We want a small pneumatic gripper with two parallel jaws, for customers who build pick-and-place arms for small assembly work. Count on 10,000 a year. Both jaws have to move together so the part ends up centred, at least 3 mm each, in under 0.1 s. From the air alone at 6 bar I need 34.5 N a jaw closing and 39 N opening. It should carry a 0.35 kg part gripped from outside, at a friction of 0.2 with a factor of 2, while the arm accelerates at 10 m/s². If the air is lost, the jaws must close by themselves and keep hold of that part while the arm stands still.

The grippers stand side by side at 20 mm pitch, so 18 mm thick at most, 42 mm wide with the jaws open and 75 mm long. Air fittings and sensor tails don't count. Keep it under 80 g without sensors. Each jaw has to stand 60 N along the finger and 3 N m of bending either way. Supply is filtered air at 4 to 8 bar, it runs at 5 to 60 °C, and I'd like ten million cycles between greasings. The controller must know open from closed: 24 V PNP inputs, three-pin M8 plugs. Customers bolt it down by either broad face or by the rear, with two M3 screws 16 mm apart in 5 mm centring sleeves. Their own fingers go on each jaw with two M3 screws 8 mm apart, the same sleeves and a 2 mm dowel. Air comes through M3 fittings.

We're a pneumatics maker with our own machining and moulding. Two limits: our coating line can't mask anything, and the people at the bench assemble by hand and won't sort parts to make them fit.

---

**Force through a thin body**

The part sets the grip. With a factor of 2 it needs 0.35 × (9.81 + 10) × 2 / (2 × 0.2) = 34.7 N a jaw, close to the 34.5 N asked of the air alone. What closes the jaws without air will add to that.

Two cylinders lying across the body could push the jaws directly, but they need two sets of seals, and a rack and pinion to keep the jaws centred. I take one piston along the body, with a linkage that turns its motion through 90° for both jaws. A wedge is the simplest linkage. At a reduction of 1.7 and a friction of 0.1 it gives 1 / tan 36.2° − 0.1 = 1.27, or 75 %. Two bell cranks on pins should pass on about as much, 76 %, an estimate still to be tested. But the wedge's faces slide 6.7 mm under load at every stroke, against about 1.3 mm at each lever tip, and ten million cycles on one greasing decide for the levers.

The bore is 12 mm and the rod 3.97 mm. At 6 bar that gives 67.9 N outward and 60.4 N back, and I allow 7 N for seal drag. The levers have arms of 6.8 and 4 mm, so the ratio is 1.7:

- closing: (60.4 − 7) / 2 × 1.7 × 0.76 = 34.5 N
- opening: (67.9 − 7) / 2 × 1.7 × 0.76 = 39 N

A 10 mm bore would need a ratio of 2.7. The pivots would move out 4 mm on each side, the body would be about 40 mm wide, and the mass would pass 80 g. A second piston in tandem adds about 17 mm and breaks the 75 mm limit.

One lever tip lies in a groove across the rod's head, the other in a pocket under the jaw. Both follow the sine of the same angle, so the ratio is 1.7 throughout. A piston stroke of 5.8 mm swings the levers 24° one way and 27° the other, and moves each jaw 3.41 mm. Play in the linkage takes about 0.2 of that. A stroke of 5.5 mm would give 3.24 mm, and leave next to nothing for the tolerances on the piston's stops. Fully open, the levers still clear the mouths of the jaws' pockets by 0.1 mm and the guide's base by 0.4 mm.

**Holding on without air**

A check valve would trap air, but it leaks down and cannot close open jaws. A spring round the rod, in the front chamber, does both. Its limit is opening at 4 bar: the piston gives 45 N, drag takes 7, and the spring must leave something over. With 1 mm wire, a mean diameter of 10.4 mm and 4.5 working coils the rate is 2.0 N/mm. From 24.5 mm free it is pressed to 14.2 mm closed (20.6 N) and 8.4 mm open (32 N), so 6 N is left to finish opening at 4 bar. A spring of 23 mm would leave 9 N, but grip too weakly at that pressure.

The price is paid in gripping from inside: the spring takes 13 to 21 N from the 39.

**Rails that the bore must not cut**

The bore has to be blind at one end. A rear entry of 12.8 mm would reach 6.4 mm from the axis, and the rear sleeve seats come in to 5.5 mm, so they collide. The cylinder is therefore loaded from the jaw end. If the jaws' rails were in the same block, that entry and the sensor slots would leave each jaw one rail of under 7 mm. So the guide is its own piece, held by two M2.5 screws and two dowels.

Each jaw has a T-shaped foot between the slot's floor and two tongues. The worst place is fully open, with about 11 mm of foot still in the guide. There 3 N m gives a couple of 3000 / (2/3 × 10.7) = 421 N and a peak pressure near 60 MPa on the rails, or about 75 if it acts across the slot. Hard-coated 6061-T6, which yields near 275 MPa, carries both. At the joint, 60 N acting 61.6 mm away tips the guide over its edge, 6.4 mm from the screws: 580 N. Air and spring add about 60 N a screw. At 0.5 N m each screw clamps with about 1000 N, so the two keep the joint shut.

Balls or rollers would run more lightly, but there is little height for them and they dislike shock. The guide is plain and greased, with 0.04 mm of play. Slot faces are held within 0.01 and jaw faces within 0.004, together 0.028 at worst, so any jaw fits any guide.

**Pieces and how they are made**

The housing is extruded 6061-T6, since the die gives both sensor slots. It is then sawn, milled and bored. The guide is milled from the same alloy. Both are hard anodised all over, because nothing can be masked. The coat grows 0.015 mm out of each face, so fitted bores and the jaws' slot are cut 0.03 mm over.

The jaws are stainless steel 420. With forks, pockets and grooves, 20,000 a year suit metal injection moulding, with grinding only where they run and where fingers are located. The levers are flat shapes with a hole, which suits pressing and sintering; the pores then hold oil. At 8 bar with the spring, each tip in the rod takes (80.6 + 32) / 2 = 56 N, which bends the tapered arm to about 53 MPa. They turn on bought 2 mm hardened pins.

The rod is turned from 42CrMo4, hardened and ground, because the lever tips rub in its groove. Piston and closure are turned acetal. Acetal runs on the anodised bore without a wear ring, and warming from 20 to 60 °C takes only 0.04 of the piston's 0.1 mm play. Bought O-rings seal piston, rod and closure, and an oil-filled bronze bush carries the rod. Spring seat, band, cap and centre cover are moulded.

**Knowing open from closed**

Switches at the jaws would see 3 mm of travel and sit in the dirt. A ring magnet on the piston moves 5.8 mm and works through the aluminium. Two bought sensors for standard T-slots clamp into the narrow sides, with moulded M8 plugs on their leads. No cable enters the gripper. The slots sit 1.8 mm off the middle, to make room for the M3 ports beside one of them. The near sensor reports closed; the far one sits 6.3 mm further in, level with the rear face, to report open. Set 4 mm further back, it could still answer to the closed piston.

**Putting it together**

Rod seal, bush and outer ring go on the closure. Seal, magnet, seat and spring go on the piston, then the closure, and the rod is screwed through it all. Its head keeps the group together against the spring. The group goes into the bore, followed by dowels, band and guide, whose screws draw the closure home. The chambers can be leak-tested here. Each jaw slides in from the side with its lever held by a small tail, then the pivot pin drops in. Cap and centre cover clip on next, and the cap keeps the pins in. The sensors slide in from the rear last, and are set and clamped.

The clips have square catches, so a cap or cover taken off for greasing should be counted as spent.

**Against the brief**

- Grip from air at 6 bar, 34.5 and 39 N: reached by calculation with no reserve, so not shown. The friction share is to be worked out for the fingers' length and tested; if it is higher, the bore must grow.
- 0.35 kg at 10 m/s²: the spring brings the closing grip at 6 bar to at least 47 N against 34.7 N. Met there on the same estimate. At 4 bar, near closed, it is (40.3 − 7 + 20.6) / 2 × 1.7 × 0.76 = 34.8 N. That is only 0.1 N over, on estimated friction, so it is to be tested; a shortfall calls for the same cure. A spring 23 mm long when free would give (40.3 − 7 + 17.7) / 2 × 1.7 × 0.76 = 33 N, a factor of 1.9; the longer one costs about 2 N more when gripping from inside.
- Hold without air: needs 8.6 N a jaw. Near closed the spring gives 10.7 N if the vented seals drag 4 N, or 8.8 N if they drag the full 7, still thin for a part that can fall; to be tested. More spring needs more bore, or the jaws may not open at 4 bar. Where that could hurt someone, the manual must ask for a pilot-operated check valve with a hand release in the closing line; how long it holds is to be tested.
- Travel 3 mm, centred: 5.8 / 1.7 − 0.2 = 3.2 mm, so met at nominal sizes, with 0.2 mm left for the tolerances on the piston's stops, or 0.34 at the piston. The bore's depth takes 0.1; piston and closure still need tolerances within the rest; to be tested.
- Under 0.1 s: 58 ms at an assumed 100 mm/s; the filling of the chambers is to be worked out and the time tested, above all opening at 4 bar.
- Size: 15.5 mm thick, 36.6 mm wide open, 66 mm long, against 18, 42 and 75. Met. A 7 mm fitting overhangs one broad face by 0.5 mm.
- Mass: about 68 g by estimate, within 80 g.
- 60 N and 3 N m: met on rails, joint and finger, which 3 N m bends to about 130 MPa at the screw holes; even soft, 420 yields above 300.
- 4 to 8 bar: it opens and closes throughout by calculation, with 6 N left for opening at 4 bar, which cold seals could use up: to be tested, with a larger bore as the way out. The grip there barely reaches the need, and only on an estimate, as said above.
- 5 to 60 °C: clearances hold; seal drag when cold is to be tested.
- Ten million cycles on one greasing: to be tested, and so is the life of the spring, which is loaded to (24.5 − 8.4) × 2.0 = 32 N at every opening. That swings the wire's stress between about 620 and 960 MPa; a grade that endures it has to be chosen. There are no wipers, so dirt is the risk.
- Open from closed, 24 V PNP: met, with the far sensor set 6.3 mm ahead of the near one: each is on within 4 mm of the magnet, which is about 6 mm off at the other end.
- Mounting, finger, air and plug interfaces: met, with two limits. The near sensor stands out 6.3 mm behind the rear face, so a plate there must be under 24 mm wide or notched. On the broad face nearest the ports, a plate wider than the body must be notched for fittings over 6 mm.
- No masking: met for the fits; the tapped holes still need oversize taps. No sorting: met for the jaws. The guide's dowel holes can miss by 0.04 mm at worst, with 0.024 of play, so one must become a slot.

design.py (build123d, millimetres) builds the pieces and their assembly, and ends with product, the parts list, where each made piece names the folder of its shop programs. Its other words: bodies: what moves as one, the first standing still; joins: how the copies of a body hold; joints: a tree, each at 0 in the pose drawn; stops: copies that meet at the end of a range; loops: pins that close a linkage; springs: their two ends; cables: drawn only; order: each copy with the way it comes from, and how far; show: about six seconds of the product at work; along: threaded on before the wire is fixed; yearly: how many are made in a year; spec: the ratings, loads, sizes and flows of such a product; drives: what moves each axis; tools: tool points with their payload; tolerances: datums, sizes and fits that matter, by piece. Part 1 of 2:

FILE: design.py
"""Pneumatic parallel gripper, size 10, with closing spring and two slot sensors.

x runs from the rear face to the jaw tips, y along the jaws' travel, z through the thickness.
The jaws are closed: the piston lies on the floor of its bore.
"""
from math import asin, cos, degrees, radians, sqrt, tan

from build123d import *


# Body
LENGTH, WIDTH, THICK = 66, 32, 15.5
AXIS_Z = THICK / 2
FACET_Z, FACET_BACK = 4.35, 0.5  # the narrow sides fall back toward the broad faces
EDGE_R, SHOULDER_EDGE = 0.3, 0.25
SHOULDER_X, BAND_END, CAP_END = 35, 37.6, 51
DRAFT, LEAD_IN = 0.5, 0.3
COAT = 0.03  # hard anodising all over housing and guide: half of it grows out of each face, so their bores and slots are cut this much over

# Sensor grooves: T-slot 8 for cylinder sensors, off the middle to opposite sides
GROOVE_Z, GROOVE_FLOOR, GROOVE_LIP = 1.8, 12, 15
GROOVE_MOUTH, GROOVE_WIDE, GROOVE_R = 5.1, 6.4, 0.4

# Mounting: M3 with 5 H8 seats for centring sleeves ZBH-5, on both broad faces and the rear face
M3, M3_PITCH = 3, 0.5
M3_CORE = M3 - M3_PITCH
MOUNT_X, MOUNT_PITCH = 7.5, 16
SLEEVE_D, SLEEVE_DEEP, SLEEVE_LEAD = 5, 1.2, 0.15
REAR_THREAD, REAR_DRILLED = 4.4, 5.15
POINT = 140  # the drills' point angle

# Air ports: M3 for push-in fittings; the rear one opens the jaws, the front one closes them
PORT_XS, PORT_Z = (10.5, 26), -4.75
SPOT_D, SPOT_Y = 7, 15.5
PORT_THREAD, PORT_DRILLED = 4, 4.9
DUCT_D, DUCT_END = 1.2, 2.2

# Cylinder: the piston runs up to BORE_END; the entry ahead of it is wider than the piston's seal, which so clears the front duct
BORE_D, BORE_FLOOR, BORE_END, STROKE = 12, 9.3, 21.5, 5.8
ENTRY_D, MOUTH_D, BORE_CONE, MOUTH_CONE = 12.8, 13.6, 15, 20  # two cones lead the seals in
ENTRY_X = BORE_END + (ENTRY_D - BORE_D) / 2 / tan(radians(BORE_CONE))
MOUTH_X = SHOULDER_X - (MOUTH_D - ENTRY_D) / 2 / tan(radians(MOUTH_CONE))
ROD_PLAY, RUN = 0.03, 0.04  # in the bush, and of the jaws in the coated guide
PLASTIC_PLAY, LATCH_PLAY = 0.1, 0.15  # in the bore, and behind each moulded catch

# Guide, under the cap: the jaws' feet run between the T-slot's floor and the undersides of its tongues, which are unbroken from end to end
GUIDE_END, GUIDE_W, GUIDE_T = 49.8, 29.8, 13.4
CHANNEL_X, CHANNEL_W = 43.5, 7  # as coated
TONGUE_X0, TONGUE_X1 = 46.6, 49.1  # as coated
SLOT_W, SLOT_X = 4.4, 37.6  # between the tongues, and on down to the base for the levers
WINDOW_L, WINDOW_R = 10, 2  # in the base, for the rod's head
CLIP_W, CLIP_Z = 5, 4.5  # a channel outside each cheek, for the cap's claws and the cover's legs
NOTCH_X, NOTCH_L, NOTCH_W, NOTCH_DEEP = 43, 4.6, 2, 0.5  # in its floor, for the cover's hooks

# Two screws and two dowels hold the guide on the housing; its base keeps the closure and the band
M2_5, M2_5_PITCH, M2_5_CLEAR = 2.5, 0.45, 2.9
BOLT_L, BOLT_X, BOLT_ROOM, BOLT_THREAD, BOLT_DRILLED = 8, 36.1, 4.9, 7.7, 8.5  # ISO 7380 under the levers' hubs
LOCATOR_L, LOCATOR_Z, LOCATOR_DEEP = 6, 4.5, 3.2

# Levers: each pin slides in down to a shoulder, and the cap keeps it
PIVOT_X, PIVOT_Y = 41.5, 9.2
PIN_D, PIN_L, PIN_FLOOR, PIN_VENT, PIN_LEAD, LEVER_BORE = 2, 12, -5.4, 1.5, 0.3, 2.06
PIN_HOLE, PIN_DRILL, REAM_ROOM = PIN_D + 0.02 + COAT, 1.9, 0.6
ROD_ARM, JAW_ARM, LEVER_T = 6.8, 4, 4.2  # 1.7 to 1
HUB_D, TIP_D, NECK_W, ARM_ROOT, NECK_R = 5, 2.2, 1.4, 3.6, 0.3
NOSE_D, NOSE_CUT, NOSE_NECK, NOSE_T, NOSE_STEP, NOSE_PLAY = 3, 0.85, 2.2, 3, 2.2, 0.08  # the end that lies in the jaw
TAIL_L, TAIL_W = 4.2, 1.6  # by which the lever is held until its pin is in
MIDWAY = 2.75  # the piston's way from closed until the levers stand square
SWING, SWING_OPEN = degrees(asin(MIDWAY / ROD_ARM)), degrees(asin((STROKE - MIDWAY) / ROD_ARM))  # to either side of that
JAW_STROKE = STROKE * JAW_ARM / ROD_ARM  # the rated 3 mm, 0.2 that the lever's play takes, and 0.2 for the tolerances on the stops
JAW_MIDWAY = MIDWAY * JAW_ARM / ROD_ARM

# Jaws: the foot's underside is at FOOT_X, the finger's inner face at GAP / 2
GAP, FINGER, FINGER_EDGE, ROOT_R = 15.8, 7, 0.25, 0.5
JAW_T = CHANNEL_W - RUN
FOOT_X, FOOT_H = CHANNEL_X + RUN / 2, TONGUE_X0 - CHANNEL_X - RUN
WEB_END, FOOT_TOP, WEB_T, FOOT_BACK = 49.2, 49.9, 4.2, 0.1  # the foot's outer end lies a little behind the finger's ground face
TOE_Y = 0.5  # the foot's inner end
POCKET_Y, POCKET_T, POCKET_DEEP, POCKET_R = PIVOT_Y - JAW_MIDWAY - GAP / 2, 3.3, 3.1, 0.3  # for the lever's nose
RECESS_T, RECESS_DEEP, RECESS_Y = 4.5, 0.9, 11.5  # between the foot's two runners, for the lever's hub
FORK_DEEP, FORK_Y = 3.9, 2.8  # the runners pass on both sides of the rod's head
FINGER_HOLE_X, FINGER_PITCH, FINGER_HOLE_D, FINGER_SINK_D, DOWEL_D = 58.7, 8, 3.2, 3.6, 2  # M3 screws, ZBH-5 sleeves and a 2 mm dowel

# Piston, from its rear end
BOSS_D, BOSS_FLATS, BOSS_L, LAND = 8, 6, 1.2, 1.2  # it is held by the flats while the rod is screwed in
SEAL_ID, SEAL_CORD, SEAL_ROOT, SEAL_GROOVE = 9, 1.5, 9.35, 1.9
PISTON_HUB_D, PISTON_L = 6.8, 14
SOCKET_D, SOCKET_DEEP = 3.9, 3  # 0.07 tight on the rod, which locks its thread
PISTON_THREAD, PISTON_DRILLED = 11.6, 12.4
CROWN = BOSS_L + 2 * LAND + SEAL_GROOVE
MAGNET_D, MAGNET_BORE, MAGNET_T = 11, 7, 2
SEAT_D, SEAT_T, SEAT_L, SEAT_BORE, PILOT_D = 11.4, 0.8, 3, 7, 9.1  # the spring holds seat and magnet on the hub

# Rod, from the shoulder behind its thread
BUSH_BORE, BUSH_D, BUSH_L, BUSH_SEAT = 4, 7, 3, 6.95  # sintered bush ISO 2795, pressed into the closure
ROD_D, ROD_THREAD, RELIEF_D, RELIEF_L = BUSH_BORE - ROD_PLAY, 7.8, 2.3, 1.2
HEAD_D, HEAD_FLATS, HEAD_NECK, HEAD_WALL = 7.6, 4.1, 2.3, 1.2  # the flats take the spanner, and pass between the guide's cheeks
ROD_X = BORE_FLOOR + PISTON_L - SOCKET_DEEP
HEAD_GROOVE_X, HEAD_GROOVE_W = PIVOT_X - MIDWAY, TIP_D + 0.06

# Closure, from its rear end, on which the piston stops; the rod's seal goes straight into its gland, and the bush shuts that
CLOSURE_X, PILOT_L, ROD_CLEAR = BORE_FLOOR + PISTON_L + STROKE, 2.7, 4.2
STATIC_ID, STATIC_CORD, STATIC_ROOT, STATIC_GROOVE, STATIC_X = 11, 1, 11.2, 1.3, 33.2
ROD_SEAL_ID, ROD_SEAL_CORD, GLAND_D, GLAND_W, GLAND_MOUTH = 3.8, 1.2, 6.05, 1.7, 6.35
BUSH_X = SHOULDER_X - BUSH_L

# Closing spring: 2.0 N/mm, 20.6 N with the jaws closed and 32 N with them open, when it is 8.4 long; solid at 6.5
SPRING_D, SPRING_WIRE, SPRING_COILS, SPRING_FREE = 11.4, 1, 4.5, 24.5
SPRING_X = BORE_FLOOR + CROWN + MAGNET_T + SEAT_T
SPRING_FITTED = CLOSURE_X + PILOT_L - SPRING_X

# Band, cap and centre cover: the guide holds the band by its tabs, the cap clips to the band, the cover to the guide
BAND_PLAY, CATCH_Z, TAB_Y = 0.08, 1.4, 12.3  # the tabs lie behind CATCH_Z, the lips ahead of it
STEP_DEEP, STEP_Y = CATCH_Z + PLASTIC_PLAY, TAB_Y - LATCH_PLAY  # under the guide's ends, for the tabs
CAP_WALL, CAP_SLOT, CAP_WINDOW_X = 0.9, 7.3, 43
CAP_TONGUE_X, CAP_TONGUE_L, CAP_TONGUE_GAP = 47.8, 1.9, 4.6
LIP_W, LIP_Z = 4.6, 6.3
COVER_W, COVER_H, COVER_T, COVER_R, COVER_SEAM = 8, 10.5, 0.8, 0.8, 0.2
RIB_Y, RIB_T = 1.8, 0.9
CLAW_Z, CLAW_X = 5.55, 35.2  # the ribs run on as claws
LEG_W, LEG_T, REST_W, HOOK, HOOK_L = 2.2, 0.7, 6.2, 0.45, 1.3
HOOK_LAND, HOOK_PLAY = 0.25, 0.05

# Sensors, from the rear end of the shell and the floor of the groove
SENSOR_XS = (-6.3, 0)  # near and far: closed and open
SENSOR_L, SENSOR_W, SENSOR_H, SENSOR_R = 24.2, 4.9, 4.7, 0.5
SENSOR_STEPS = (6.2, 13.3, 17.1, 23.2)  # ends of the rear block, the screw's bay, the waist and the front sleeve
SENSOR_BAY, SENSOR_SCREW_X, SENSOR_RIB_X = 2.1, 9.7, 1.4
OUTLET_D, OUTLET_L, OUTLET_Z = 4.2, 1.1, 2.4
SCREW_D, SCREW_H, SCREW_HEX, SCREW_SLOT, SCREW_NICK, SCREW_TURN = 4.9, 5.1, 1.5, 0.7, 0.3, 15
CAM_L, CAM_T, STEM_D, STEM_FOOT, SENSOR_FLOOR, BOARD_T = 6.2, 0.8, 2.5, 1.2, 0.5, 0.5
LEAD_D = 2.9

# Plugs: M8 x 1, three pins, IEC 61076-2-104; lengths from the mating end
PLUG_L, PLUG_Z, PLUG_TILT = 43, 5.55, 2.5
PLUG_LIE = ((-153.2, 12.9, -23.5), (-136.6, 16, -24.5))
M8, NUT_START, KNURL_START, NUT_END, KNURL_D, KNURL_DEEP, KNURL_TEETH, KNURL_ROWS = 8, 0.6, 5.6, 14.5, 9.6, 0.25, 20, 8
THREAD_ROOT = 7.1
INSERT_D, INSERT_RIM, INSERT_BORE, INSERT_DEEP = 6.5, 7.2, 5.5, 6.5
GRIP = ((8.6, NUT_END), (8.6, 24), (7.6, 36), (6.8, PLUG_L))  # diameter, place
GRIP_RIBS, GRIP_RIB_H, RELIEF_SLOTS = (18.5, 21, 23.5), 0.2, (37, 39, 41)
CONTACT_D, CONTACT_L, CONTACT_R = 1, 8, 1.7

LEADS = (
    # the near sensor's lead
    ((-18.4, -18, 7), (-28.8, -23.2, 3.8), (-40.4, -26.2, 2.6), (-52.6, -26.2, 3.4), (-64, -23, 5.6), (-74.8, -18, 8), (-85.6, -12.6, 9.2),
     (-96.6, -7.2, 9.6), (-107, -1.4, 10), (-114.8, 7.8, 11.2), (-119.4, 19, 11.2), (-120.4, 30.8, 10), (-117.8, 42.6, 10.4), (-110.8, 52, 9.2),
     (-100.4, 57.2, 6.4), (-88.8, 58.8, 4.2), (-76.8, 57, 4), (-66.4, 50.6, 4.8), (-58.8, 41, 6), (-53.8, 29.8, 7.2), (-51.4, 17.8, 8),
     (-53, 5.8, 6.2), (-58.8, -4.2, 2.6), (-67.4, -12.6, 1.6), (-78, -17.4, 3.2), (-89.8, -18.6, 5.4), (-100.8, -14.6, 8.2), (-108.4, -6.2, 12),
     (-112.2, 5.2, 14.2), (-113.8, 17.2, 14.6), (-114.4, 29, 11.2), (-116.2, 40, 6.2), (-113.2, 51, 3.8), (-105.4, 59.6, 5.8), (-93.8, 60.4, 7.4),
     (-83, 55.6, 7.4), (-73.8, 48, 6), (-65.4, 39.6, 3.8), (-58.8, 29.4, 1.8), (-54.6, 18, 1.8), (-52, 6, 1.8), (-55, -5.2, 5),
     (-65.6, -11, 5.6), (-78, -11.8, 5.6), (-90.2, -10.4, 4.4), (-102.2, -7.8, 3.6)),
    # the far sensor's lead
    ((-16.4, 11.2, 5.6), (-26, 4.2, 3.2), (-35.4, -3.2, 2), (-45.4, -10, 2.4), (-56.6, -14.6, 4), (-68.4, -15, 6.8), (-80, -11.4, 9.4),
     (-91.4, -6.2, 10.4), (-102.6, -0.4, 10.2), (-111.8, 8.6, 9.6), (-116.4, 20.4, 10.8), (-116.8, 32.8, 12.2), (-110.6, 43.4, 11), (-103.4, 52, 6.6),
     (-92.6, 55.8, 3.4), (-80.6, 54.6, 2.8), (-70, 48.8, 3.8), (-61.8, 39.6, 5.6), (-56.8, 28.6, 7.8), (-54.6, 16.4, 7), (-57.6, 4.6, 4.8),
     (-64.6, -5.4, 2.8), (-74.6, -12.8, 2.6), (-85.8, -15, 7), (-96.2, -10.4, 11.4), (-104.2, -1.6, 13.4), (-109.6, 9.4, 12.4), (-112.6, 21, 9.8),
     (-113.8, 32.8, 6.4), (-112, 45, 4.4), (-106, 55.6, 3.2), (-95.6, 62, 4.2), (-83.8, 60.2, 6.6), (-74.6, 52.6, 8.4), (-67.2, 42.6, 7.6),
     (-61, 32.2, 5.4), (-53.6, 22.6, 4.4), (-49.2, 11.4, 5.6), (-51.6, -0.4, 7.4), (-61.6, -7.4, 8), (-74, -8.6, 6), (-86.4, -7.6, 4.2)),
)

LOW = (Align.CENTER, Align.CENTER, Align.MIN)
HIGH = (Align.CENTER, Align.CENTER, Align.MAX)
FROM_X = (Align.MIN, Align.CENTER, Align.CENTER)
SIDES = (Rot(180, 0, 0), Rot(0, 0, 0))  # near and far: the gripper repeats itself half a turn about its axis


def outline(width, thick):
    """Corners of the body's section: a rectangle with faceted narrow sides."""
    back = FACET_BACK * (thick / 2 - FACET_Z) / (THICK / 2 - FACET_Z)
    half = [(width / 2 - back, -thick / 2), (width / 2, -FACET_Z), (width / 2, FACET_Z), (width / 2 - back, thick / 2)]
    return half + [(-y, -z) for y, z in half]


def body_section(width=WIDTH, thick=THICK):
    with BuildSketch() as section:
        Polygon(*outline(width, thick), align=None)
        fillet([v for v in section.vertices() if abs(v.Y) > FACET_Z + 1], EDGE_R)
    return section.sketch


def sensor_grooves():
    with BuildSketch() as grooves:
        with PolarLocations(0, 2):
            with Locations(((GROOVE_FLOOR + GROOVE_LIP) / 2, -GROOVE_Z)):
                RectangleRounded(GROOVE_LIP - GROOVE_FLOOR, GROOVE_WIDE, GROOVE_R)
            with Locations((GROOVE_LIP, -GROOVE_Z)):
                Rectangle(2 * (WIDTH / 2 - GROOVE_LIP) + 1, GROOVE_MOUTH)
    return grooves.sketch


def turned(points):
    """A solid of revolution about z, from (diameter, z) corners."""
    with BuildPart() as solid:
        with BuildSketch(Plane.XZ):
            Polygon(*[(d / 2, z) for d, z in points], align=None)
        revolve(axis=Axis.Z)
    return solid.part


def drill_tip(d):
    return d / 2 / tan(radians(POINT / 2))


def tapped_hole(thread, drilled, start=0, d=M3, pitch=M3_PITCH):
    """The room of a blind tapped hole that runs down from z = 0, with a countersunk mouth at start."""
    core = d - pitch
    return turned([(0, -start), (d + 0.2, -start), (d, -start - 0.1), (d, -thread), (core, -thread), (core, -drilled), (0, -drilled - drill_tip(core))])


def pin_hole(deep, blind=True):
    """The room of a reamed hole for a pin, down from z = 0; a blind one is drilled a little deeper."""
    floor = [(PIN_DRILL, -deep), (PIN_DRILL, -deep - REAM_ROOM), (0, -deep - REAM_ROOM - drill_tip(PIN_DRILL))] if blind else [(0, -deep)]
    return turned([(0, 0), (PIN_HOLE + 2 * PIN_LEAD, 0), (PIN_HOLE, -PIN_LEAD), (PIN_HOLE, -deep), *floor])


def sleeve_seat(d, sink):
    """The room for a centring sleeve ZBH-5, down from z = 0, with the countersink of the screw's hole in its floor."""
    return turned([(0, 0), (d + 2 * SLEEVE_LEAD, 0), (d, -SLEEVE_LEAD), (d, -SLEEVE_DEEP), (sink, -SLEEVE_DEEP), (0, -SLEEVE_DEEP - sink / 2)])


def make_housing():
    seat = sleeve_seat(SLEEVE_D + COAT, M3 + 0.2)
    with BuildPart() as housing:
        with BuildSketch(Plane.YZ):
            add(body_section())
        extrude(amount=SHOULDER_X)
        chamfer(housing.faces().sort_by(Axis.X)[-1].edges(), SHOULDER_EDGE)
        with BuildSketch(Plane.YZ):
            add(sensor_grooves())
        extrude(amount=SHOULDER_X, mode=Mode.SUBTRACT)

        # blind bore, and the entry in which the closure sits
        steps = [(BORE_D, BORE_FLOOR), (BORE_D, BORE_END), (ENTRY_D, ENTRY_X), (ENTRY_D, MOUTH_X), (MOUTH_D, SHOULDER_X)]
        with Locations(Rot(0, 90, 0)):
            add(turned([(0, BORE_FLOOR), *[(d + COAT, x) for d, x in steps], (0, SHOULDER_X)]), mode=Mode.SUBTRACT)

        # for the guide's screws and dowels
        with Locations(*[side * Pos(SHOULDER_X, PIVOT_Y, 0) * Rot(0, 90, 0) for side in SIDES]):
            add(tapped_hole(BOLT_THREAD, BOLT_DRILLED, d=M2_5, pitch=M2_5_PITCH), mode=Mode.SUBTRACT)
            with Locations((-LOCATOR_Z, 0, 0)):
                add(pin_hole(LOCATOR_DEEP), mode=Mode.SUBTRACT)

        # mounting holes
        with Locations((MOUNT_X, 0, 0)), GridLocations(0, MOUNT_PITCH, 1, 2):
            Cylinder(M3 / 2, THICK, mode=Mode.SUBTRACT)
            with Locations(*[side * Pos(0, 0, THICK / 2) for side in SIDES]):
                add(seat, mode=Mode.SUBTRACT)
        with Locations(Rot(0, -90, 0)), GridLocations(0, MOUNT_PITCH, 1, 2):
            add(tapped_hole(REAR_THREAD, REAR_DRILLED), mode=Mode.SUBTRACT)
            add(seat, mode=Mode.SUBTRACT)

        # air ports, each with a duct to its chamber
        with Locations(*[Pos(x, -SPOT_Y, PORT_Z) * Rot(90, 0, 0) for x in PORT_XS]):
            Cylinder(SPOT_D / 2, 1, align=LOW, mode=Mode.SUBTRACT)
            add(tapped_hole(PORT_THREAD, PORT_DRILLED), mode=Mode.SUBTRACT)
            Cylinder(DUCT_D / 2, SPOT_Y - DUCT_END, align=HIGH, mode=Mode.SUBTRACT)
    return housing.part


def make_guide():
    with BuildPart() as guide:
        with BuildSketch(Plane.YZ.offset(SHOULDER_X)):
            add(body_section(GUIDE_W, GUIDE_T))
        extrude(amount=GUIDE_END - SHOULDER_X)
        with Locations(*[Pos(x, 0, s * GUIDE_T / 2) * Rot(0, 45, 0) for x in (SHOULDER_X, GUIDE_END) for s in (1, -1)]):
            Box(LEAD_IN * sqrt(2), WIDTH, LEAD_IN * sqrt(2), mode=Mode.SUBTRACT)

        # T-slot with two tongues, and the levers' slot under it
        with Locations((SLOT_X, 0, 0)):
            Box(GUIDE_END, WIDTH, SLOT_W, align=FROM_X, mode=Mode.SUBTRACT)
        with Locations((CHANNEL_X - COAT / 2, 0, 0)):
            Box(TONGUE_X0 - CHANNEL_X + COAT, WIDTH, CHANNEL_W + COAT, align=FROM_X, mode=Mode.SUBTRACT)
        with Locations((TONGUE_X1, 0, 0)):
            Box(GUIDE_END, WIDTH, CAP_SLOT, align=FROM_X, mode=Mode.SUBTRACT)

        # base: the rod's window, screws, dowels, and steps for the band's tabs
        with BuildSketch(Plane.YZ.offset(SHOULDER_X)):
            RectangleRounded(WINDOW_L, SLOT_W, WINDOW_R)
        extrude(amount=SLOT_X - SHOULDER_X, mode=Mode.SUBTRACT)
        with Locations(*[side * Pos(GUIDE_END, PIVOT_Y, 0) * Rot(0, 90, 0) for side in SIDES]):
            CounterBoreHole(M2_5_CLEAR / 2, BOLT_ROOM / 2, GUIDE_END - BOLT_X)
        with Locations(*[side * Pos(SHOULDER_X, PIVOT_Y, LOCATOR_Z) * Rot(0, -90, 0) for side in SIDES]):
            add(pin_hole(LOCATOR_DEEP), mode=Mode.SUBTRACT)
        with Locations(*[side * Pos(SHOULDER_X, (STEP_Y + WIDTH / 2) / 2, 0) for side in SIDES]):
            Box(STEP_DEEP, WIDTH / 2 - STEP_Y, THICK, align=FROM_X, mode=Mode.SUBTRACT)

        # cheeks: pivot holes, and the channels for the clips
        with Locations((PIVOT_X, 0, GUIDE_T / 2)), GridLocations(0, 2 * PIVOT_Y, 1, 2):
            add(pin_hole(GUIDE_T / 2 - PIN_FLOOR, blind=False), mode=Mode.SUBTRACT)
            Hole(PIN_VENT / 2, GUIDE_T)
        with Locations(*[side * Pos(GUIDE_END, 0, CLIP_Z) for side in SIDES]):
            Box(2 * GUIDE_END, CLIP_W, THICK, align=LOW, mode=Mode.SUBTRACT)
        with BuildSketch(*[Plane(side * Pos(NOTCH_X - NOTCH_W / 2, 0, CLIP_Z)) for side in SIDES]):
            SlotOverall(NOTCH_L, NOTCH_W, rotation=90)
        extrude(amount=-NOTCH_DEEP, mode=Mode.SUBTRACT)
    return guide.part


def jaw_outline(stock=0):
    """Finger and foot from the side. x from the foot's underside, y from the finger's inner face; stock lies on the faces that are ground."""
    tip, top, web, toe = LENGTH - FOOT_X, FOOT_TOP - FOOT_X, WEB_END - FOOT_X, TOE_Y - GAP / 2
    with BuildSketch() as side:
        Polygon((-stock, toe), (top, toe), (top, -stock), (tip, -stock), (tip, FINGER + stock), (web, FINGER + stock),
                (web, FINGER - FOOT_BACK), (-stock, FINGER - FOOT_BACK), align=None)
        fillet(side.vertices().sort_by_distance((top, 0, 0))[0], ROOT_R)
    return side.sketch


def lever_pocket(reach=1):
    """The room under the foot: the recess between its runners, the fork for the rod's head, and the pocket for the lever's nose."""
    toe, fork, end = TOE_Y - GAP / 2 - 1, FORK_Y - GAP / 2, RECESS_Y - GAP / 2
    with BuildPart() as pocket:
        with BuildSketch():
            Polygon((-reach, toe), (FORK_DEEP, toe), (FORK_DEEP, fork), (RECESS_DEEP, fork), (RECESS_DEEP, end), (-reach, end), align=None)
        extrude(amount=RECESS_T / 2, both=True)
        with BuildSketch(Plane.XY.shift_origin((0, POCKET_Y, 0))):
            RectangleRounded(POCKET_DEEP, NOSE_D + NOSE_PLAY, POCKET_R, align=(Align.MIN, Align.CENTER))
        extrude(amount=POCKET_T / 2, both=True)
        # its mouth is chamfered, to clear the lever's neck at both ends of the stroke
        with Locations(*[Pos(RECESS_DEEP, POCKET_Y + s * (NOSE_D + NOSE_PLAY) / 2, 0) * Rot(0, 0, 45) for s in (1, -1)]):
            Box(LEAD_IN * sqrt(2), LEAD_IN * sqrt(2), POCKET_T)
    return pocket.part


def jaw_edges():
    """Wedges that break the finger's edges, and lead the foot's inner end into the guide on all its running faces."""
    tip, top, toe = LENGTH - FOOT_X, FOOT_TOP - FOOT_X, TOE_Y - GAP / 2
    edge, lead = FINGER_EDGE * sqrt(2), LEAD_IN * sqrt(2)
    with BuildPart() as wedges:
        for s in (1, -1):
            with Locations(*[Pos(top + ROOT_R, y, s * JAW_T / 2) * Rot(45, 0, 0) for y in (0, FINGER)]):
                Box(tip, edge, edge, align=FROM_X)
            with Locations(Pos(tip, FINGER / 2, s * JAW_T / 2) * Rot(0, 45, 0)):
                Box(edge, FINGER + 1, edge)
            with Locations(Pos(-1, toe, s * JAW_T / 2) * Rot(45, 0, 0)):
                Box(top + 2, lead, lead, align=FROM_X)
            with Locations(*[Pos(x, toe, s * (WEB_T / 2 + 1)) * Rot(0, 0, 45) for x in (0, FOOT_H)]):
                Box(lead, lead, 2)
        with Locations(*[Pos(tip, y, 0) * Rot(0, 0, 45) for y in (0, FINGER)]):
            Box(edge, edge, FINGER + 1)
    return wedges.part


def make_jaw():
    with BuildPart() as jaw:
        extrude(jaw_outline(), amount=JAW_T / 2, both=True)
        add(jaw_edges(), mode=Mode.SUBTRACT)
        # grooves for the guide's tongues
        with Locations(*[(FOOT_H, 0, s * (WEB_T / 2 + 1)) for s in (1, -1)]):
            Box(WEB_END - FOOT_X - FOOT_H, WIDTH, 2, align=FROM_X, mode=Mode.SUBTRACT)
        add(lever_pocket(), mode=Mode.SUBTRACT)
        with Locations(Pos(FINGER_HOLE_X - FOOT_X, FINGER, 0) * Rot(-90, 0, 0)):
            Hole(DOWEL_D / 2, FINGER)
            with GridLocations(FINGER_PITCH, 0, 2, 1):
                add(sleeve_seat(SLEEVE_D, FINGER_SINK_D), mode=Mode.SUBTRACT)
        with Locations(Pos(FINGER_HOLE_X - FOOT_X, 0, 0) * Rot(90, 0, 0)), GridLocations(FINGER_PITCH, 0, 2, 1):
            CounterSinkHole(FINGER_HOLE_D / 2, FINGER_SINK_D / 2, FINGER, 90)
    return jaw.part


def lever_outline():
    """The bell crank at mid stroke: the jaw's arm along +x, the rod's along -y, and the tail that points out of the guide when the jaws are closed."""
    neck = ROD_ARM - TIP_D / 2
    with BuildSketch() as crank:
        with Locations((JAW_ARM, 0)):
            Circle(NOSE_D / 2)
        split(bisect_by=Plane.YZ.offset(JAW_ARM + NOSE_CUT), keep=Keep.BOTTOM)
        Rectangle(JAW_ARM, NOSE_NECK, align=(Align.MIN, Align.CENTER))
        Circle(HUB_D / 2)
        with Locations((0, -ROD_ARM)):
            Circle(TIP_D / 2)
        Polygon((-ARM_ROOT / 2, 0), (-NECK_W / 2, -neck), (-NECK_W / 2, -ROD_ARM), (NECK_W / 2, -ROD_ARM), (NECK_W / 2, -neck), (ARM_ROOT / 2, 0), align=None)
        with Locations(Rot(0, 0, 90 + SWING)):
            RectangleRounded(TAIL_L, TAIL_W, 2 * NECK_R, align=(Align.MIN, Align.CENTER))
        fillet([v for v in crank.vertices() if abs(Vector(v).length - HUB_D / 2) < 0.01], NECK_R)
    return crank.sketch


def nose_steps():
    """What the jaw's arm is thinner on each side, with the draft of the punch's face."""
    foot = NOSE_STEP + (LEVER_T - NOSE_T) / 2 * tan(radians(10))
    with BuildPart() as steps:
        with BuildSketch(Plane.XZ):
            Polygon((NOSE_STEP, LEVER_T / 2), (foot, NOSE_T / 2), (2 * JAW_ARM, NOSE_T / 2), (2 * JAW_ARM, LEVER_T / 2), align=None)
            mirror(about=Plane.XZ)
        extrude(amount=HUB_D / 2, both=True)
    return steps.part


def make_lever():
    with BuildPart() as lever:
        extrude(lever_outline(), amount=LEVER_T / 2, both=True)
        add(nose_steps(), mode=Mode.SUBTRACT)
        with Locations(*[side * Pos(0, 0, LEVER_T / 2) for side in SIDES]):
            CounterSinkHole(LEVER_BORE / 2, LEVER_BORE / 2 + LEAD_IN, LEVER_T, 90)
    return lever.part


def dowel_pin(length):
    with BuildPart() as pin:
        Cylinder(PIN_D / 2, length, align=LOW)
        chamfer(pin.edges().filter_by(GeomType.CIRCLE), 0.2)
    return pin.part


def make_pivot_pin():
    return dowel_pin(PIN_L)


def make_guide_dowel():
    return dowel_pin(LOCATOR_L)


def make_guide_screw():
    """ISO 7380 M2.5, from the face that bears."""
    with BuildPart() as screw:
        add(turned([(0, -BOLT_L), (1.9, -BOLT_L), (M2_5, 0.3 - BOLT_L), (M2_5, 0), (4.7, 0), (4.7, 0.2), (4.3, 0.55), (3.3, 1.1), (1.9, 1.4), (0, 1.4)]))
        with BuildSketch(Plane.XY.offset(1.4)):
            RegularPolygon(1.5 / 2, 6, major_radius=False)
        extrude(amount=-1, mode=Mode.SUBTRACT)
    return screw.part


def make_piston():
    d = BORE_D - PLASTIC_PLAY
    with BuildPart() as piston:
        add(turned([(0, 0), (BOSS_D, 0), (BOSS_D, BOSS_L), (d - 2 * LEAD_IN, BOSS_L), (d, BOSS_L + LEAD_IN), (d, CROWN), (PISTON_HUB_D, CROWN),
                    (PISTON_HUB_D, PISTON_L - LEAD_IN), (PISTON_HUB_D - 2 * LEAD_IN, PISTON_L), (0, PISTON_L)]))
        with BuildSketch(Plane.XY.offset(BOSS_L + LAND)):
            Circle(BORE_D / 2)
            Circle(SEAL_ROOT / 2, mode=Mode.SUBTRACT)
        extrude(amount=SEAL_GROOVE, mode=Mode.SUBTRACT)
        with GridLocations(0, BOSS_FLATS + 2, 1, 2):
            Box(BOSS_D, 2, BOSS_L, align=LOW, mode=Mode.SUBTRACT)
        with Locations((0, 0, PISTON_L)):
            Cylinder(SOCKET_D / 2, SOCKET_DEEP, align=HIGH, mode=Mode.SUBTRACT)
            add(tapped_hole(PISTON_THREAD, PISTON_DRILLED, SOCKET_DEEP - 0.1), mode=Mode.SUBTRACT)
    return piston.part


def make_piston_rod():
    back = HEAD_GROOVE_X - HEAD_GROOVE_W / 2 - ROD_X
    front, edge = back + HEAD_GROOVE_W, HEAD_D - 2 * LEAD_IN
    with BuildPart() as rod:
        add(turned([(0, -ROD_THREAD), (RELIEF_D, -ROD_THREAD), (M3, -ROD_THREAD + (M3 - RELIEF_D) / 2), (M3, -RELIEF_L), (RELIEF_D, -RELIEF_L), (RELIEF_D, 0),
                    (ROD_D - 0.5, 0), (ROD_D, 0.8), (ROD_D, back - HEAD_WALL), (HEAD_D, back - HEAD_WALL), (HEAD_D, back - LEAD_IN), (edge, back), (HEAD_NECK, back),
                    (HEAD_NECK, front), (edge, front), (HEAD_D, front + LEAD_IN), (HEAD_D, front + HEAD_WALL - LEAD_IN), (edge, front + HEAD_WALL), (0, front + HEAD_WALL)]))
        with Locations((0, 0, back - HEAD_WALL)), GridLocations(0, HEAD_FLATS + 2, 1, 2):
            Box(HEAD_D, 2, HEAD_GROOVE_W + 2 * HEAD_WALL, align=LOW, mode=Mode.SUBTRACT)
    return rod.part


def make_rod_bush():
    with BuildPart() as bush:
        Cylinder(BUSH_D / 2, BUSH_L, align=LOW)
        chamfer(bush.edges().filter_by(GeomType.CIRCLE), 0.2)
        Hole(BUSH_BORE / 2)
    return bush.part


def make_magnet():
    with BuildPart() as magnet:
        Cylinder(MAGNET_D / 2, MAGNET_T, align=LOW)
        Hole(MAGNET_BORE / 2)
    return magnet.part


def make_spring_seat():
    lean = 2 * (SEAT_L - SEAT_T) * tan(radians(2))
    with BuildPart() as seat:
        add(turned([(SEAT_BORE + 2 * LEAD_IN, 0), (SEAT_D, 0), (SEAT_D, SEAT_T), (PILOT_D, SEAT_T), (PILOT_D - lean, SEAT_L), (SEAT_BORE, SEAT_L), (SEAT_BORE, LEAD_IN)]))
    return seat.part


def make_closing_spring():
    with BuildPart() as spring:
        Cylinder(SPRING_D / 2, SPRING_FITTED, align=LOW)
        Hole(SPRING_D / 2 - SPRING_WIRE)
    return spring.part


def make_closure():
    d, end, bush = ENTRY_D - PLASTIC_PLAY, SHOULDER_X - CLOSURE_X, BUSH_X - CLOSURE_X
    with BuildPart() as closure:
        add(turned([(ROD_CLEAR, 0), (PILOT_D - 2 * LEAD_IN, 0), (PILOT_D, LEAD_IN), (PILOT_D, PILOT_L), (d - 2 * LEAD_IN, PILOT_L), (d, PILOT_L + LEAD_IN), (d, end),
                    (BUSH_SEAT + 2 * LEAD_IN, end), (BUSH_SEAT, end - LEAD_IN), (BUSH_SEAT, bush), (GLAND_MOUTH, bush), (GLAND_D, bush - LEAD_IN),
                    (GLAND_D, bush - GLAND_W), (ROD_CLEAR, bush - GLAND_W)]))
        with BuildSketch(Plane.XY.offset(STATIC_X - CLOSURE_X)):
            Circle(ENTRY_D / 2)
            Circle(STATIC_ROOT / 2, mode=Mode.SUBTRACT)
        extrude(amount=STATIC_GROOVE / 2, both=True, mode=Mode.SUBTRACT)
    return closure.part


def o_ring(bore, cord):
    with BuildPart() as ring:
        Torus((bore + cord) / 2, cord / 2)
    return ring.part


def make_piston_seal():
    return o_ring(SEAL_ID, SEAL_CORD)


def make_closure_seal():
    return o_ring(STATIC_ID, STATIC_CORD)


def make_rod_seal():
    return o_ring(ROD_SEAL_ID, ROD_SEAL_CORD)


def make_band():
    """Along z, from the face that lies on the housing's shoulder; x is the gripper's y."""
    with BuildPart() as band:
        with BuildSketch():
            add(body_section())
            add(body_section(GUIDE_W + 2 * BAND_PLAY, GUIDE_T + 2 * BAND_PLAY), mode=Mode.SUBTRACT)
        extrude(amount=BAND_END - SHOULDER_X)
        # two tabs close the ends of the sensor grooves, and the guide lies over them
        with BuildSketch():
            with PolarLocations(0, 2), Locations((TAB_Y, -GROOVE_Z)):
                RectangleRounded(SPOT_Y - TAB_Y, GROOVE_WIDE - 4 * BAND_PLAY, GROOVE_R, align=(Align.MIN, Align.CENTER))
        extrude(amount=CATCH_Z)
        # two lips, behind which the cap's claws catch
        wall = GUIDE_T / 2 + 2 * BAND_PLAY
        with BuildSketch(Plane.XY.offset(CATCH_Z)):
            with GridLocations(0, wall + LIP_Z, 1, 2):
                Rectangle(LIP_W, wall - LIP_Z)
        extrude(amount=BAND_END - SHOULDER_X - CATCH_Z)
    return band.part


def cap_skin():
    with BuildPart() as skin:
        extrude(body_section(), amount=CAP_END - BAND_END, taper=DRAFT)
    return skin.part


def cap_room():
    """The room for the guide."""
    with BuildPart() as room:
        with BuildSketch():
            Polygon(*outline(WIDTH - 2 * CAP_WALL, THICK - 2 * CAP_WALL), align=None)
        extrude(amount=CAP_END - CAP_WALL - BAND_END, taper=DRAFT)
        fillet(room.edges() - room.edges().group_by(Axis.Z)[0], EDGE_R)
    return room.part


def cap_ribs():
    """Four ribs that run on as claws, and catch behind the band's lips."""
    wall, roof = THICK / 2 - CAP_WALL + 0.1, CAP_END - COVER_T - BAND_END
    back, catch, end = LIP_Z - HOOK_PLAY, SHOULDER_X + CATCH_Z - LATCH_PLAY - BAND_END, CLAW_X - BAND_END
    lean = tan(radians(DRAFT))
    with BuildPart() as ribs:
        with BuildSketch(*[Plane.YZ.offset(s * RIB_Y) for s in (1, -1)]):
            Polygon((wall, 0), (wall, roof), (CLAW_Z - (roof - end) * lean, roof), (CLAW_Z, end),
                    (back, end), (back + HOOK, catch - HOOK_LAND), (back + HOOK, catch), (back, catch), (back, 0), align=None)
            mirror(about=Plane.YZ)
        extrude(amount=RIB_T, both=True)
        with BuildSketch(Plane.XY.offset(roof)):
            with GridLocations(2 * RIB_Y, 0, 2, 1):
                Rectangle(RIB_T + 2 * roof * lean, THICK)
        extrude(amount=end - roof - 1, taper=DRAFT, mode=Mode.INTERSECT)
    return ribs.part


def cap_window():
    """The opening in each narrow side, round the jaw's foot."""
    with BuildSketch(Plane.YZ) as window:
        with Locations((0, CAP_WINDOW_X - BAND_END)):
            Rectangle(CAP_SLOT, CAP_END - CAP_WINDOW_X, align=(Align.CENTER, Align.MIN))
        with Locations((0, CAP_TONGUE_X - BAND_END)), GridLocations(CAP_TONGUE_GAP + 2, 0, 2, 1):
            Rectangle(2, CAP_TONGUE_L, mode=Mode.SUBTRACT)
    return window.sketch


def make_cap():
    """Along z, from its open end; x is the gripper's y."""
    with BuildPart() as cap:
        add(cap_skin())
        add(cap_room(), mode=Mode.SUBTRACT)
        extrude(cap_window(), amount=WIDTH, both=True, mode=Mode.SUBTRACT)
        with BuildSketch(Plane.XY.offset(CAP_END - BAND_END)):
            RectangleRounded(COVER_W + 2 * COVER_SEAM, COVER_H + 2 * COVER_SEAM, COVER_R + COVER_SEAM)
        extrude(amount=-2 * COVER_T, mode=Mode.SUBTRACT)
        add(cap_ribs())
    return cap.part


def cover_legs():
    """Two legs whose hooks catch in the guide's notches, and whose shoulders rest on its end."""
    catch, inner = NOTCH_X - CAP_END - LATCH_PLAY, COVER_H / 2 - LEG_T
    outer, end = inner + LEG_T, catch - HOOK_L
    with BuildPart() as legs:
        with BuildSketch(Plane.YZ):
            Polygon((outer, -COVER_T), (outer, end), (inner, end), (inner - HOOK, catch - HOOK_LAND), (inner - HOOK, catch), (inner, catch), (inner, -COVER_T), align=None)
            mirror(about=Plane.YZ)
        extrude(amount=LEG_W / 2, both=True)
        with Locations((0, 0, -COVER_T)), GridLocations(0, inner + outer, 1, 2):
            Box(REST_W, LEG_T, CAP_END - COVER_T - GUIDE_END, align=HIGH)
    return legs.part


def make_centre_cover():
    """Its show face at z = 0, the legs below."""
    with BuildPart() as cover:
        with BuildSketch():
            RectangleRounded(COVER_W, COVER_H, COVER_R)
        extrude(amount=-COVER_T)
        fillet(cover.edges().group_by(Axis.Z)[-1], EDGE_R)
        add(cover_legs())
    return cover.part


def sensor_block(start, end, high=SENSOR_H):
    with BuildPart() as block:
        with BuildSketch(Plane.YZ.offset(start)):
            RectangleRounded(SENSOR_W, high, SENSOR_R, align=(Align.CENTER, Align.MIN))
        extrude(amount=end - start)
    return block.part


def make_sensor_core():
    """The potted board, with its cable outlet, waist and nose. z points out of the groove."""
    with BuildPart() as core:
        with Locations((0, 0, SENSOR_FLOOR)):
            add(sensor_block(*SENSOR_STEPS[1:3], SENSOR_H - SENSOR_FLOOR))
            add(sensor_block(SENSOR_STEPS[3], SENSOR_L, SENSOR_H - SENSOR_FLOOR))
        chamfer(core.faces().sort_by(Axis.X)[-1].edges(), EDGE_R)
        with Locations((0, 0, SENSOR_FLOOR)):
            Box(SENSOR_STEPS[3], LEAD_D, BOARD_T, align=(Align.MIN, Align.CENTER, Align.MIN))
        with Locations(Pos(0, 0, OUTLET_Z) * Rot(0, -90, 0)):
            add(turned([(0, -1), (OUTLET_D, -1), (OUTLET_D, OUTLET_L - EDGE_R), (OUTLET_D - 2 * EDGE_R, OUTLET_L), (0, OUTLET_L)]))
    return core.part


def make_sensor_screw():
    """A slotted head over a cam whose wings draw up under the groove's lips."""
    lip = GROOVE_LIP - GROOVE_FLOOR
    with BuildPart() as screw:
        add(turned([(0, STEM_FOOT), (STEM_D, STEM_FOOT), (STEM_D, lip - CAM_T), (SCREW_D, lip - CAM_T), (SCREW_D, SCREW_H - EDGE_R), (SCREW_D - 2 * EDGE_R, SCREW_H), (0, SCREW_H)]))
        with BuildSketch(Plane.XY.offset(lip)):
            SlotOverall(CAM_L, SCREW_D - 1, rotation=90)
        extrude(amount=-CAM_T)
        with BuildSketch(Plane.XY.offset(SCREW_H)):
            RegularPolygon(SCREW_HEX / 2, 6, major_radius=False, rotation=SCREW_TURN)
        extrude(amount=-SCREW_HEX, mode=Mode.SUBTRACT)
        with Locations(Pos(0, 0, SCREW_H) * Rot(0, 0, SCREW_TURN)):
            Box(2 * SCREW_D, SCREW_SLOT, SCREW_SLOT, align=HIGH, mode=Mode.SUBTRACT)
            Box(SCREW_NICK, 2 * SCREW_D, SCREW_NICK, align=HIGH, mode=Mode.SUBTRACT)
    return screw.part


def make_sensor():
    with BuildPart() as shell:
        add(sensor_block(0, SENSOR_STEPS[0]))
        fillet(shell.faces().sort_by(Axis.X)[0].edges(), 0.2)
        add(sensor_block(SENSOR_STEPS[0], SENSOR_STEPS[2], SENSOR_BAY))
        add(sensor_block(*SENSOR_STEPS[2:]))
        with Locations((SENSOR_RIB_X, 0, OUTLET_Z)):
            Box(0.3, GROOVE_MOUTH - 0.1, SENSOR_H - 2 * SENSOR_R)  # passes the groove's mouth
        add(make_sensor_core(), mode=Mode.SUBTRACT)
        with Locations((SENSOR_SCREW_X, 0, STEM_FOOT)):
            Cylinder(STEM_D / 2, SENSOR_H, align=LOW, mode=Mode.SUBTRACT)
    return shell.part


def make_plug():
    """The moulded body along z, from the mating end."""
    with BuildPart() as plug:
        add(turned([(0, INSERT_DEEP), (INSERT_BORE, INSERT_DEEP), (INSERT_BORE, 0), (INSERT_RIM - 0.4, 0), (INSERT_RIM, 0.2), (INSERT_RIM, NUT_START), (INSERT_D, NUT_START),
                    (INSERT_D, NUT_END), *GRIP, (0, PLUG_L)]))
        with Locations(*[(0, 0, z) for z in GRIP_RIBS]):
            Torus(GRIP[0][0] / 2 + GRIP_RIB_H - 0.5, 0.5)
        for k, z in enumerate(RELIEF_SLOTS):
            with Locations(Pos(0, 0, z) * Rot(0, 0, 90 * k)), GridLocations(KNURL_D, 0, 2, 1):
                Box(KNURL_D - LEAD_D - 1, KNURL_D, 0.9, mode=Mode.SUBTRACT)
        with Locations((0, 0, INSERT_DEEP)), PolarLocations(CONTACT_R, 3, angular_range=270):
            Cylinder(CONTACT_D / 2, CONTACT_L - INSERT_DEEP + 1, align=LOW, mode=Mode.SUBTRACT)
    return plug.part


def make_plug_nut():
    """The M8 x 1 coupling screw with its diamond knurl."""
    start, end = KNURL_START + 0.5, NUT_END - 0.5
    with BuildPart() as nut:
        for row in range(KNURL_ROWS + 1):
            radii = [KNURL_D / 2 - KNURL_DEEP * ((k + row) % 2) for k in range(2 * KNURL_TEETH)]
            with BuildSketch(Plane.XY.offset(start + (end - start) * row / KNURL_ROWS)):
                Polygon(*[Vector(r, 0).rotate(Axis.Z, 180 * k / KNURL_TEETH) for k, r in enumerate(radii)], align=None)
        loft(ruled=True)
        root = KNURL_D - 2 * KNURL_DEEP - 0.1
        crests = [(d, NUT_START + k + z) for k in range(round(KNURL_START - NUT_START)) for d, z in ((THREAD_ROOT, 0), (M8, 0.5))]  # the thread's turns as rings
        add(turned([(0, NUT_START), *crests, (THREAD_ROOT, KNURL_START), (root - 0.4, KNURL_START), (root, start), (0, start)]))
        add(turned([(0, end), (root, end), (root - 0.2, NUT_END), (0, NUT_END)]))
        Hole(INSERT_D / 2)
    return nut.part


def make_plug_pin():
    with BuildPart() as pin:
        Cylinder(CONTACT_D / 2, CONTACT_L, align=LOW)
        chamfer(pin.edges().sort_by(Axis.Z)[0], 0.25)
    return pin.part


GRIPPER = Pos(0, 0, AXIS_Z)


def on_axis(x):
    """A piece drawn along z, laid along the cylinder's axis at x."""
    return GRIPPER * Plane.YZ.offset(x).location

SENSORS = [GRIPPER * side * Pos(x, GROOVE_FLOOR, -GROOVE_Z) * Rot(-90, 0, 0) for side, x in zip(SIDES, SENSOR_XS)]
PLUGS = [Pos(x, y, PLUG_Z) * Rot(0, 0, heading) * Rot(0, 90 + PLUG_TILT, 0) for x, y, heading in PLUG_LIE]

if __name__ == "__main__":
    jaw, lever, pivot_pin = make_jaw(), make_lever(), make_pivot_pin()
    guide_screw, guide_dowel = make_guide_screw(), make_guide_dowel()
    sensor, sensor_core, sensor_screw = make_sensor(), make_sensor_core(), make_sensor_screw()
    plug, plug_nut, plug_pin = make_plug(), make_plug_nut(), make_plug_pin()
    assembly = Compound(children=[
        GRIPPER * make_housing(),  # Housing-1
        on_axis(BORE_FLOOR) * make_piston(),  # Piston-1
        on_axis(BORE_FLOOR + BOSS_L + LAND + SEAL_GROOVE / 2) * make_piston_seal(),  # Piston seal-1
        on_axis(BORE_FLOOR + CROWN) * make_magnet(),  # Magnet-1
        on_axis(BORE_FLOOR + CROWN + MAGNET_T) * make_spring_seat(),  # Spring seat-1
        on_axis(SPRING_X) * make_closing_spring(),  # Closing spring-1
        on_axis(ROD_X) * make_piston_rod(),  # Piston rod-1
        on_axis(CLOSURE_X) * make_closure(),  # Closure-1
        on_axis(STATIC_X) * make_closure_seal(),  # Closure seal-1
        on_axis(BUSH_X - GLAND_W / 2) * make_rod_seal(),  # Rod seal-1
        on_axis(BUSH_X) * make_rod_bush(),  # Rod bush-1
        GRIPPER * make_guide(),  # Guide-1
        *[GRIPPER * side * Pos(SHOULDER_X - LOCATOR_DEEP, PIVOT_Y, LOCATOR_Z) * Rot(0, 90, 0) * guide_dowel for side in SIDES],  # Guide dowel
        *[GRIPPER * side * Pos(BOLT_X, PIVOT_Y, 0) * Rot(0, 90, 0) * guide_screw for side in SIDES],  # Guide screw, thread lock
        *[GRIPPER * side * Pos(PIVOT_X, PIVOT_Y, 0) * Rot(0, 0, -SWING) * lever for side in SIDES],  # Lever
        *[GRIPPER * Pos(PIVOT_X, s * PIVOT_Y, PIN_FLOOR) * pivot_pin for s in (-1, 1)],  # Pivot pin
        *[GRIPPER * side * Pos(FOOT_X, GAP / 2, 0) * jaw for side in SIDES],  # Jaw
        on_axis(SHOULDER_X) * make_band(),  # Band-1
        on_axis(BAND_END) * make_cap(),  # Cap-1
        on_axis(CAP_END) * make_centre_cover(),  # Centre cover-1
        *[place * sensor for place in SENSORS],  # Sensor
        *[place * sensor_core for place in SENSORS],  # Sensor core
        *[place * Pos(SENSOR_SCREW_X, 0, 0) * sensor_screw for place in SENSORS],  # Sensor screw
        *[place * plug for place in PLUGS],  # Plug
        *[place * plug_nut for place in PLUGS],  # Plug nut
        *[place * Rot(0, 0, 90 * k) * Pos(CONTACT_R, 0, 1) * plug_pin for place in PLUGS for k in range(3)],  # Plug pin
    ])


def lead(sensor_place, points, plug_place):
    """A sensor's lead, from its outlet through the coil to its plug."""
    way = [(sensor_place * Pos(-OUTLET_L, 0, OUTLET_Z)).position, *map(Vector, points), (plug_place * Pos(0, 0, PLUG_L)).position]
    headings = [Vector(-1, 0, 0), *[b - a for a, b in zip(way, way[2:])], plug_place.position - way[-1]]
    return {"d": LEAD_D, "finish": "#2b3132 plastic", "through": [["frame", list(p), list(h.normalized())] for p, h in zip(way, headings)]}


# Sensor, lead and plug are sold as one; each end is listed as a unit of its own
SENSOR_UNIT = "magnetic cylinder sensor for T-slot 8, 10 to 30 V DC, PNP normally open, 200 mA, with clamp screw"
PLUG_UNIT = "moulded plug M8 x 1, male, 3 pins, 60 V 3 A"
TIP_IN, TIP_OUT = PIVOT_Y - ROD_ARM * cos(radians(SWING)), PIVOT_X + JAW_ARM * cos(radians(SWING))
FRONT, REAR = [1, 0, 0], [-1, 0, 0]
HANDS = (("near", 1, -1), ("far", 2, 1))  # name, copy number, side in y

product = {
    "name": "Pneumatic parallel gripper, size 10, with closing spring and two sensors",
    "yearly": 10000,
    "pieces": {
        "Housing": {"folder": "housing", "material": "aluminium 6061-T6", "finish": "#d9dcd8 anodised aluminium"},
        "Guide": {"folder": "guide", "material": "aluminium 6061-T6", "finish": "#3a3d3c anodised aluminium"},
        "Jaw": {"folder": "jaw", "material": "stainless steel 420", "finish": "#a6a7a2 stainless steel"},
        "Lever": {"folder": "lever", "material": "sintered steel", "finish": "steel"},
        "Piston": {"folder": "piston", "material": "acetal (POM)", "finish": "white plastic",
                   "threads": [{"male": False, "d": M3, "pitch": M3_PITCH, "from": [0, 0, PISTON_L - SOCKET_DEEP], "to": [0, 0, PISTON_L - PISTON_THREAD]}]},
        "Piston rod": {"folder": "piston_rod", "material": "alloy steel 42CrMo4", "finish": "blackened steel",
                       "threads": [{"male": True, "d": M3, "pitch": M3_PITCH, "from": [0, 0, -RELIEF_L], "to": [0, 0, -ROD_THREAD]}]},
        "Spring seat": {"folder": "spring_seat", "material": "acetal (POM)", "finish": "white plastic"},
        "Closing spring": {"folder": "closing_spring", "material": "spring steel", "finish": "dark grey steel"},
        "Closure": {"folder": "closure", "material": "acetal (POM)", "finish": "white plastic"},
        "Band": {"folder": "band", "material": "PA6", "finish": "#0885b2 plastic"},
        "Cap": {"folder": "cap", "material": "PA6", "finish": "#1f272b plastic"},
        "Centre cover": {"folder": "centre_cover", "material": "PA6", "finish": "#1a2026 plastic"},
        "Pivot pin": {"bought": f"hardened dowel pin ISO 8734 {PIN_D} m6 x {PIN_L}", "finish": "steel", "material": "bearing steel 100Cr6", "grams": 0.3},
        "Guide dowel": {"bought": f"ISO2338 {PIN_D}x{LOCATOR_L}"},
        "Guide screw, thread lock": {"bought": f"ISO7380 M{M2_5}x{BOLT_L}"},
        "Rod bush": {"bought": f"oil-filled sintered bronze bush ISO 2795 {BUSH_BORE} x {BUSH_D} x {BUSH_L}", "finish": "bronze", "material": "sintered bronze", "grams": 0.5},
        "Piston seal": {"bought": f"ORING {SEAL_ID}x{SEAL_CORD}", "material": "rubber NBR"},
        "Closure seal": {"bought": f"ORING {STATIC_ID}x{STATIC_CORD}", "material": "rubber NBR"},
        "Rod seal": {"bought": f"ORING {ROD_SEAL_ID}x{ROD_SEAL_CORD}", "material": "rubber NBR"},
        "Magnet": {"bought": f"ring magnet NdFeB {MAGNET_D} x {MAGNET_BORE} x {MAGNET_T}, axial", "finish": "nickel", "material": "neodymium", "grams": 1},
        "Sensor": {"bought": SENSOR_UNIT, "finish": "#0a86dd plastic", "material": "PA12", "grams": 0.5},
        "Sensor core": {"bought": SENSOR_UNIT, "finish": "black plastic", "material": "PA12", "grams": 0.3},
        "Sensor screw": {"bought": SENSOR_UNIT, "finish": "stainless steel", "material": "stainless steel 303", "grams": 0.4},
        "Plug": {"bought": PLUG_UNIT, "finish": "#262b2a plastic", "material": "TPU", "grams": 2.3},
        "Plug nut": {"bought": PLUG_UNIT, "finish": "nickel", "material": "brass C360", "grams": 2.6},
        "Plug pin": {"bought": PLUG_UNIT, "finish": "gold", "material": "brass C360", "grams": 0.05},
    },
    "bodies": {
        "frame": ["Housing-1"],
        "piston": ["Piston-1", "Piston seal-1", "Magnet-1", "Spring seat-1", "Piston rod-1"],
        **{f"{hand} lever": [f"Lever-{n}"] for hand, n, s in HANDS},
        **{f"{hand} jaw": [f"Jaw-{n}"] for hand, n, s in HANDS},
    },
    "joins": [
        ["Piston rod-1", "Piston-1", "press"],  # the thread carries the load; the tight socket locks it
        ["Rod bush-1", "Closure-1", "press"],
        ["Cap-1", "Band-1", "snap"],
        ["Centre cover-1", "Guide-1", "snap"],
        *[[f"Sensor screw-{n}", "Housing-1", "clamp"] for n in (1, 2)],
    ],
    "joints": [
        {"name": "piston", "type": "slide", "on": "frame", "moves": "piston", "at": [ROD_X, 0, AXIS_Z], "axis": FRONT, "range": [0, STROKE]},
        *[{"name": f"{hand} lever", "type": "hinge", "on": "frame", "moves": f"{hand} lever", "at": [PIVOT_X, s * PIVOT_Y, AXIS_Z], "axis": [0, 0, s], "range": [0, SWING + SWING_OPEN]} for hand, n, s in HANDS],
        *[{"name": f"{hand} jaw", "type": "slide", "on": "frame", "moves": f"{hand} jaw", "at": [FOOT_X + FOOT_H / 2, s * (GAP + FINGER) / 2, AXIS_Z], "axis": [0, s, 0], "range": [0, JAW_STROKE]} for hand, n, s in HANDS],
    ],
    "loops": [
        *[{"between": ["piston", f"{hand} lever"], "type": "slot", "at": [HEAD_GROOVE_X, s * TIP_IN, AXIS_Z], "axis": [0, 0, 1], "along": [0, 1, 0]} for hand, n, s in HANDS],
        *[{"between": [f"{hand} jaw", f"{hand} lever"], "type": "slot", "at": [TIP_OUT, s * (PIVOT_Y - JAW_MIDWAY), AXIS_Z], "axis": [0, 0, 1], "along": FRONT} for hand, n, s in HANDS],
    ],
    "stops": [
        {"joint": "piston", "at": 0, "between": ["Piston-1", "Housing-1"]},
        {"joint": "piston", "at": STROKE, "between": ["Piston-1", "Closure-1"]},
    ],
    "springs": [{"copy": "Closing spring-1", "from": ["piston", [SPRING_X, 0, AXIS_Z]], "to": ["frame", [SPRING_X + SPRING_FITTED, 0, AXIS_Z]]}],
    # 12 mm bore, 4 mm rod, without the spring: 60 N closing and 68 N opening at 6 bar, 80 N and 90 N at 8 bar
    "drives": [{"joint": "piston", "by": ["Housing-1", "Piston-1"], "rated": 60, "peak": 80, "speed": 100}],
    "tools": [{"on": "Jaw-1", "at": [FINGER_HOLE_X, -GAP / 2, AXIS_Z], "payload_kg": 0.35}],
    # Air: 4 to 8 bar, class 7:4:4, from an outside 5/2 valve to the two M3 ports; at 4 bar 45 N open the jaws against the spring's 32 N.
    # A stop vents both ports. The spring then keeps a reduced grip of 9 to 11 N a jaw near closed and 16 to 18 N near open:
    # enough for 0.35 kg at rest with a friction of 0.2, but not while the arm moves.
    # Where a falling part could hurt someone, a pilot-operated check valve with a hand release goes into the closing line.
    # 24 V DC, 10 mA and up to 200 mA of load for each sensor, from the controller's input module through the M8 plug:
    # pin 1 brown +24 V, pin 3 blue 0 V, pin 4 black signal. A sensor is on within 4 mm of the magnet:
    # the near one reports "closed", and the far one, 6.3 mm further in, "open".
    "cables": [lead(*run) for run in zip(SENSORS, LEADS, PLUGS)],
    # Bore, seals, rod, spring, pins, levers and guide go in with a lithium soap grease that suits NBR, renewed after 10 million cycles.
    # The rod's head keeps the spring in the piston group; the guide's screws, tightened to 0.5 N m, draw the closure home.
    # One hand holds the jaw, the other the lever by its tail until the pin is in.
    "order": [
        {"put": ["Housing-1"]},
        {"group": "closure", "steps": [
            {"put": ["Closure-1"]},
            {"put": ["Rod seal-1"], "from": FRONT, "travel": 6},
            {"put": ["Rod bush-1"], "from": FRONT, "travel": 5},
            {"put": ["Closure seal-1"], "from": REAR, "travel": 6}]},
        {"group": "piston", "steps": [
            {"put": ["Piston-1"]},
            {"put": ["Piston seal-1"], "from": REAR, "travel": 6},
            {"put": ["Magnet-1"], "from": FRONT, "travel": 12},
            {"put": ["Spring seat-1"], "from": FRONT, "travel": 10},
            {"put": ["Closing spring-1"], "from": FRONT, "travel": 10},
            {"put": ["@closure"], "from": FRONT, "travel": 10},
            {"put": ["Piston rod-1"], "from": FRONT, "travel": 24}]},
        {"put": ["@piston"], "from": FRONT, "travel": 28},
        {"put": ["Guide dowel-1", "Guide dowel-2"], "from": FRONT, "travel": 10},
        {"put": ["Band-1"], "from": FRONT, "travel": 10},
        {"put": ["Guide-1"], "from": FRONT, "travel": 10},
        {"put": [f"Guide screw, thread lock-{n}" for n in (1, 2)], "from": FRONT, "travel": 24},
        *[step for hand, n, s in HANDS for step in (
            {"group": f"{hand} jaw", "steps": [{"put": [f"Jaw-{n}"]}, {"put": [f"Lever-{n}"], "from": REAR, "travel": 8}]},
            {"put": [f"@{hand} jaw"], "from": [0, s, 0], "travel": 18},
            {"put": [f"Pivot pin-{n}"], "from": [0, 0, 1], "travel": 16})],
        {"put": ["Cap-1"], "from": FRONT, "travel": 32},
        {"put": ["Centre cover-1"], "from": FRONT, "travel": 26},
        *[{"put": [f"Sensor-{n}", f"Sensor core-{n}", f"Sensor screw-{n}"], "from": REAR, "travel": 28} for n in (1, 2)],
        *[{"put": [f"Plug-{n}", f"Plug nut-{n}", *[f"Plug pin-{3 * n - k}" for k in range(3)]], "from": [0, 0, 1], "travel": 20} for n in (2, 1)],
    ],
    "show": [
        {"move": {"piston": STROKE}, "seconds": 1.2},
        {"move": {"piston": 0}, "seconds": 1.2},
        {"move": {"piston": STROKE}, "seconds": 0.8},
        {"move": {"piston": STROKE / 3}, "seconds": 1},
        {"move": {"piston": STROKE}, "seconds": 0.8},
        {"move": {"piston": 0}, "seconds": 1},
    ],
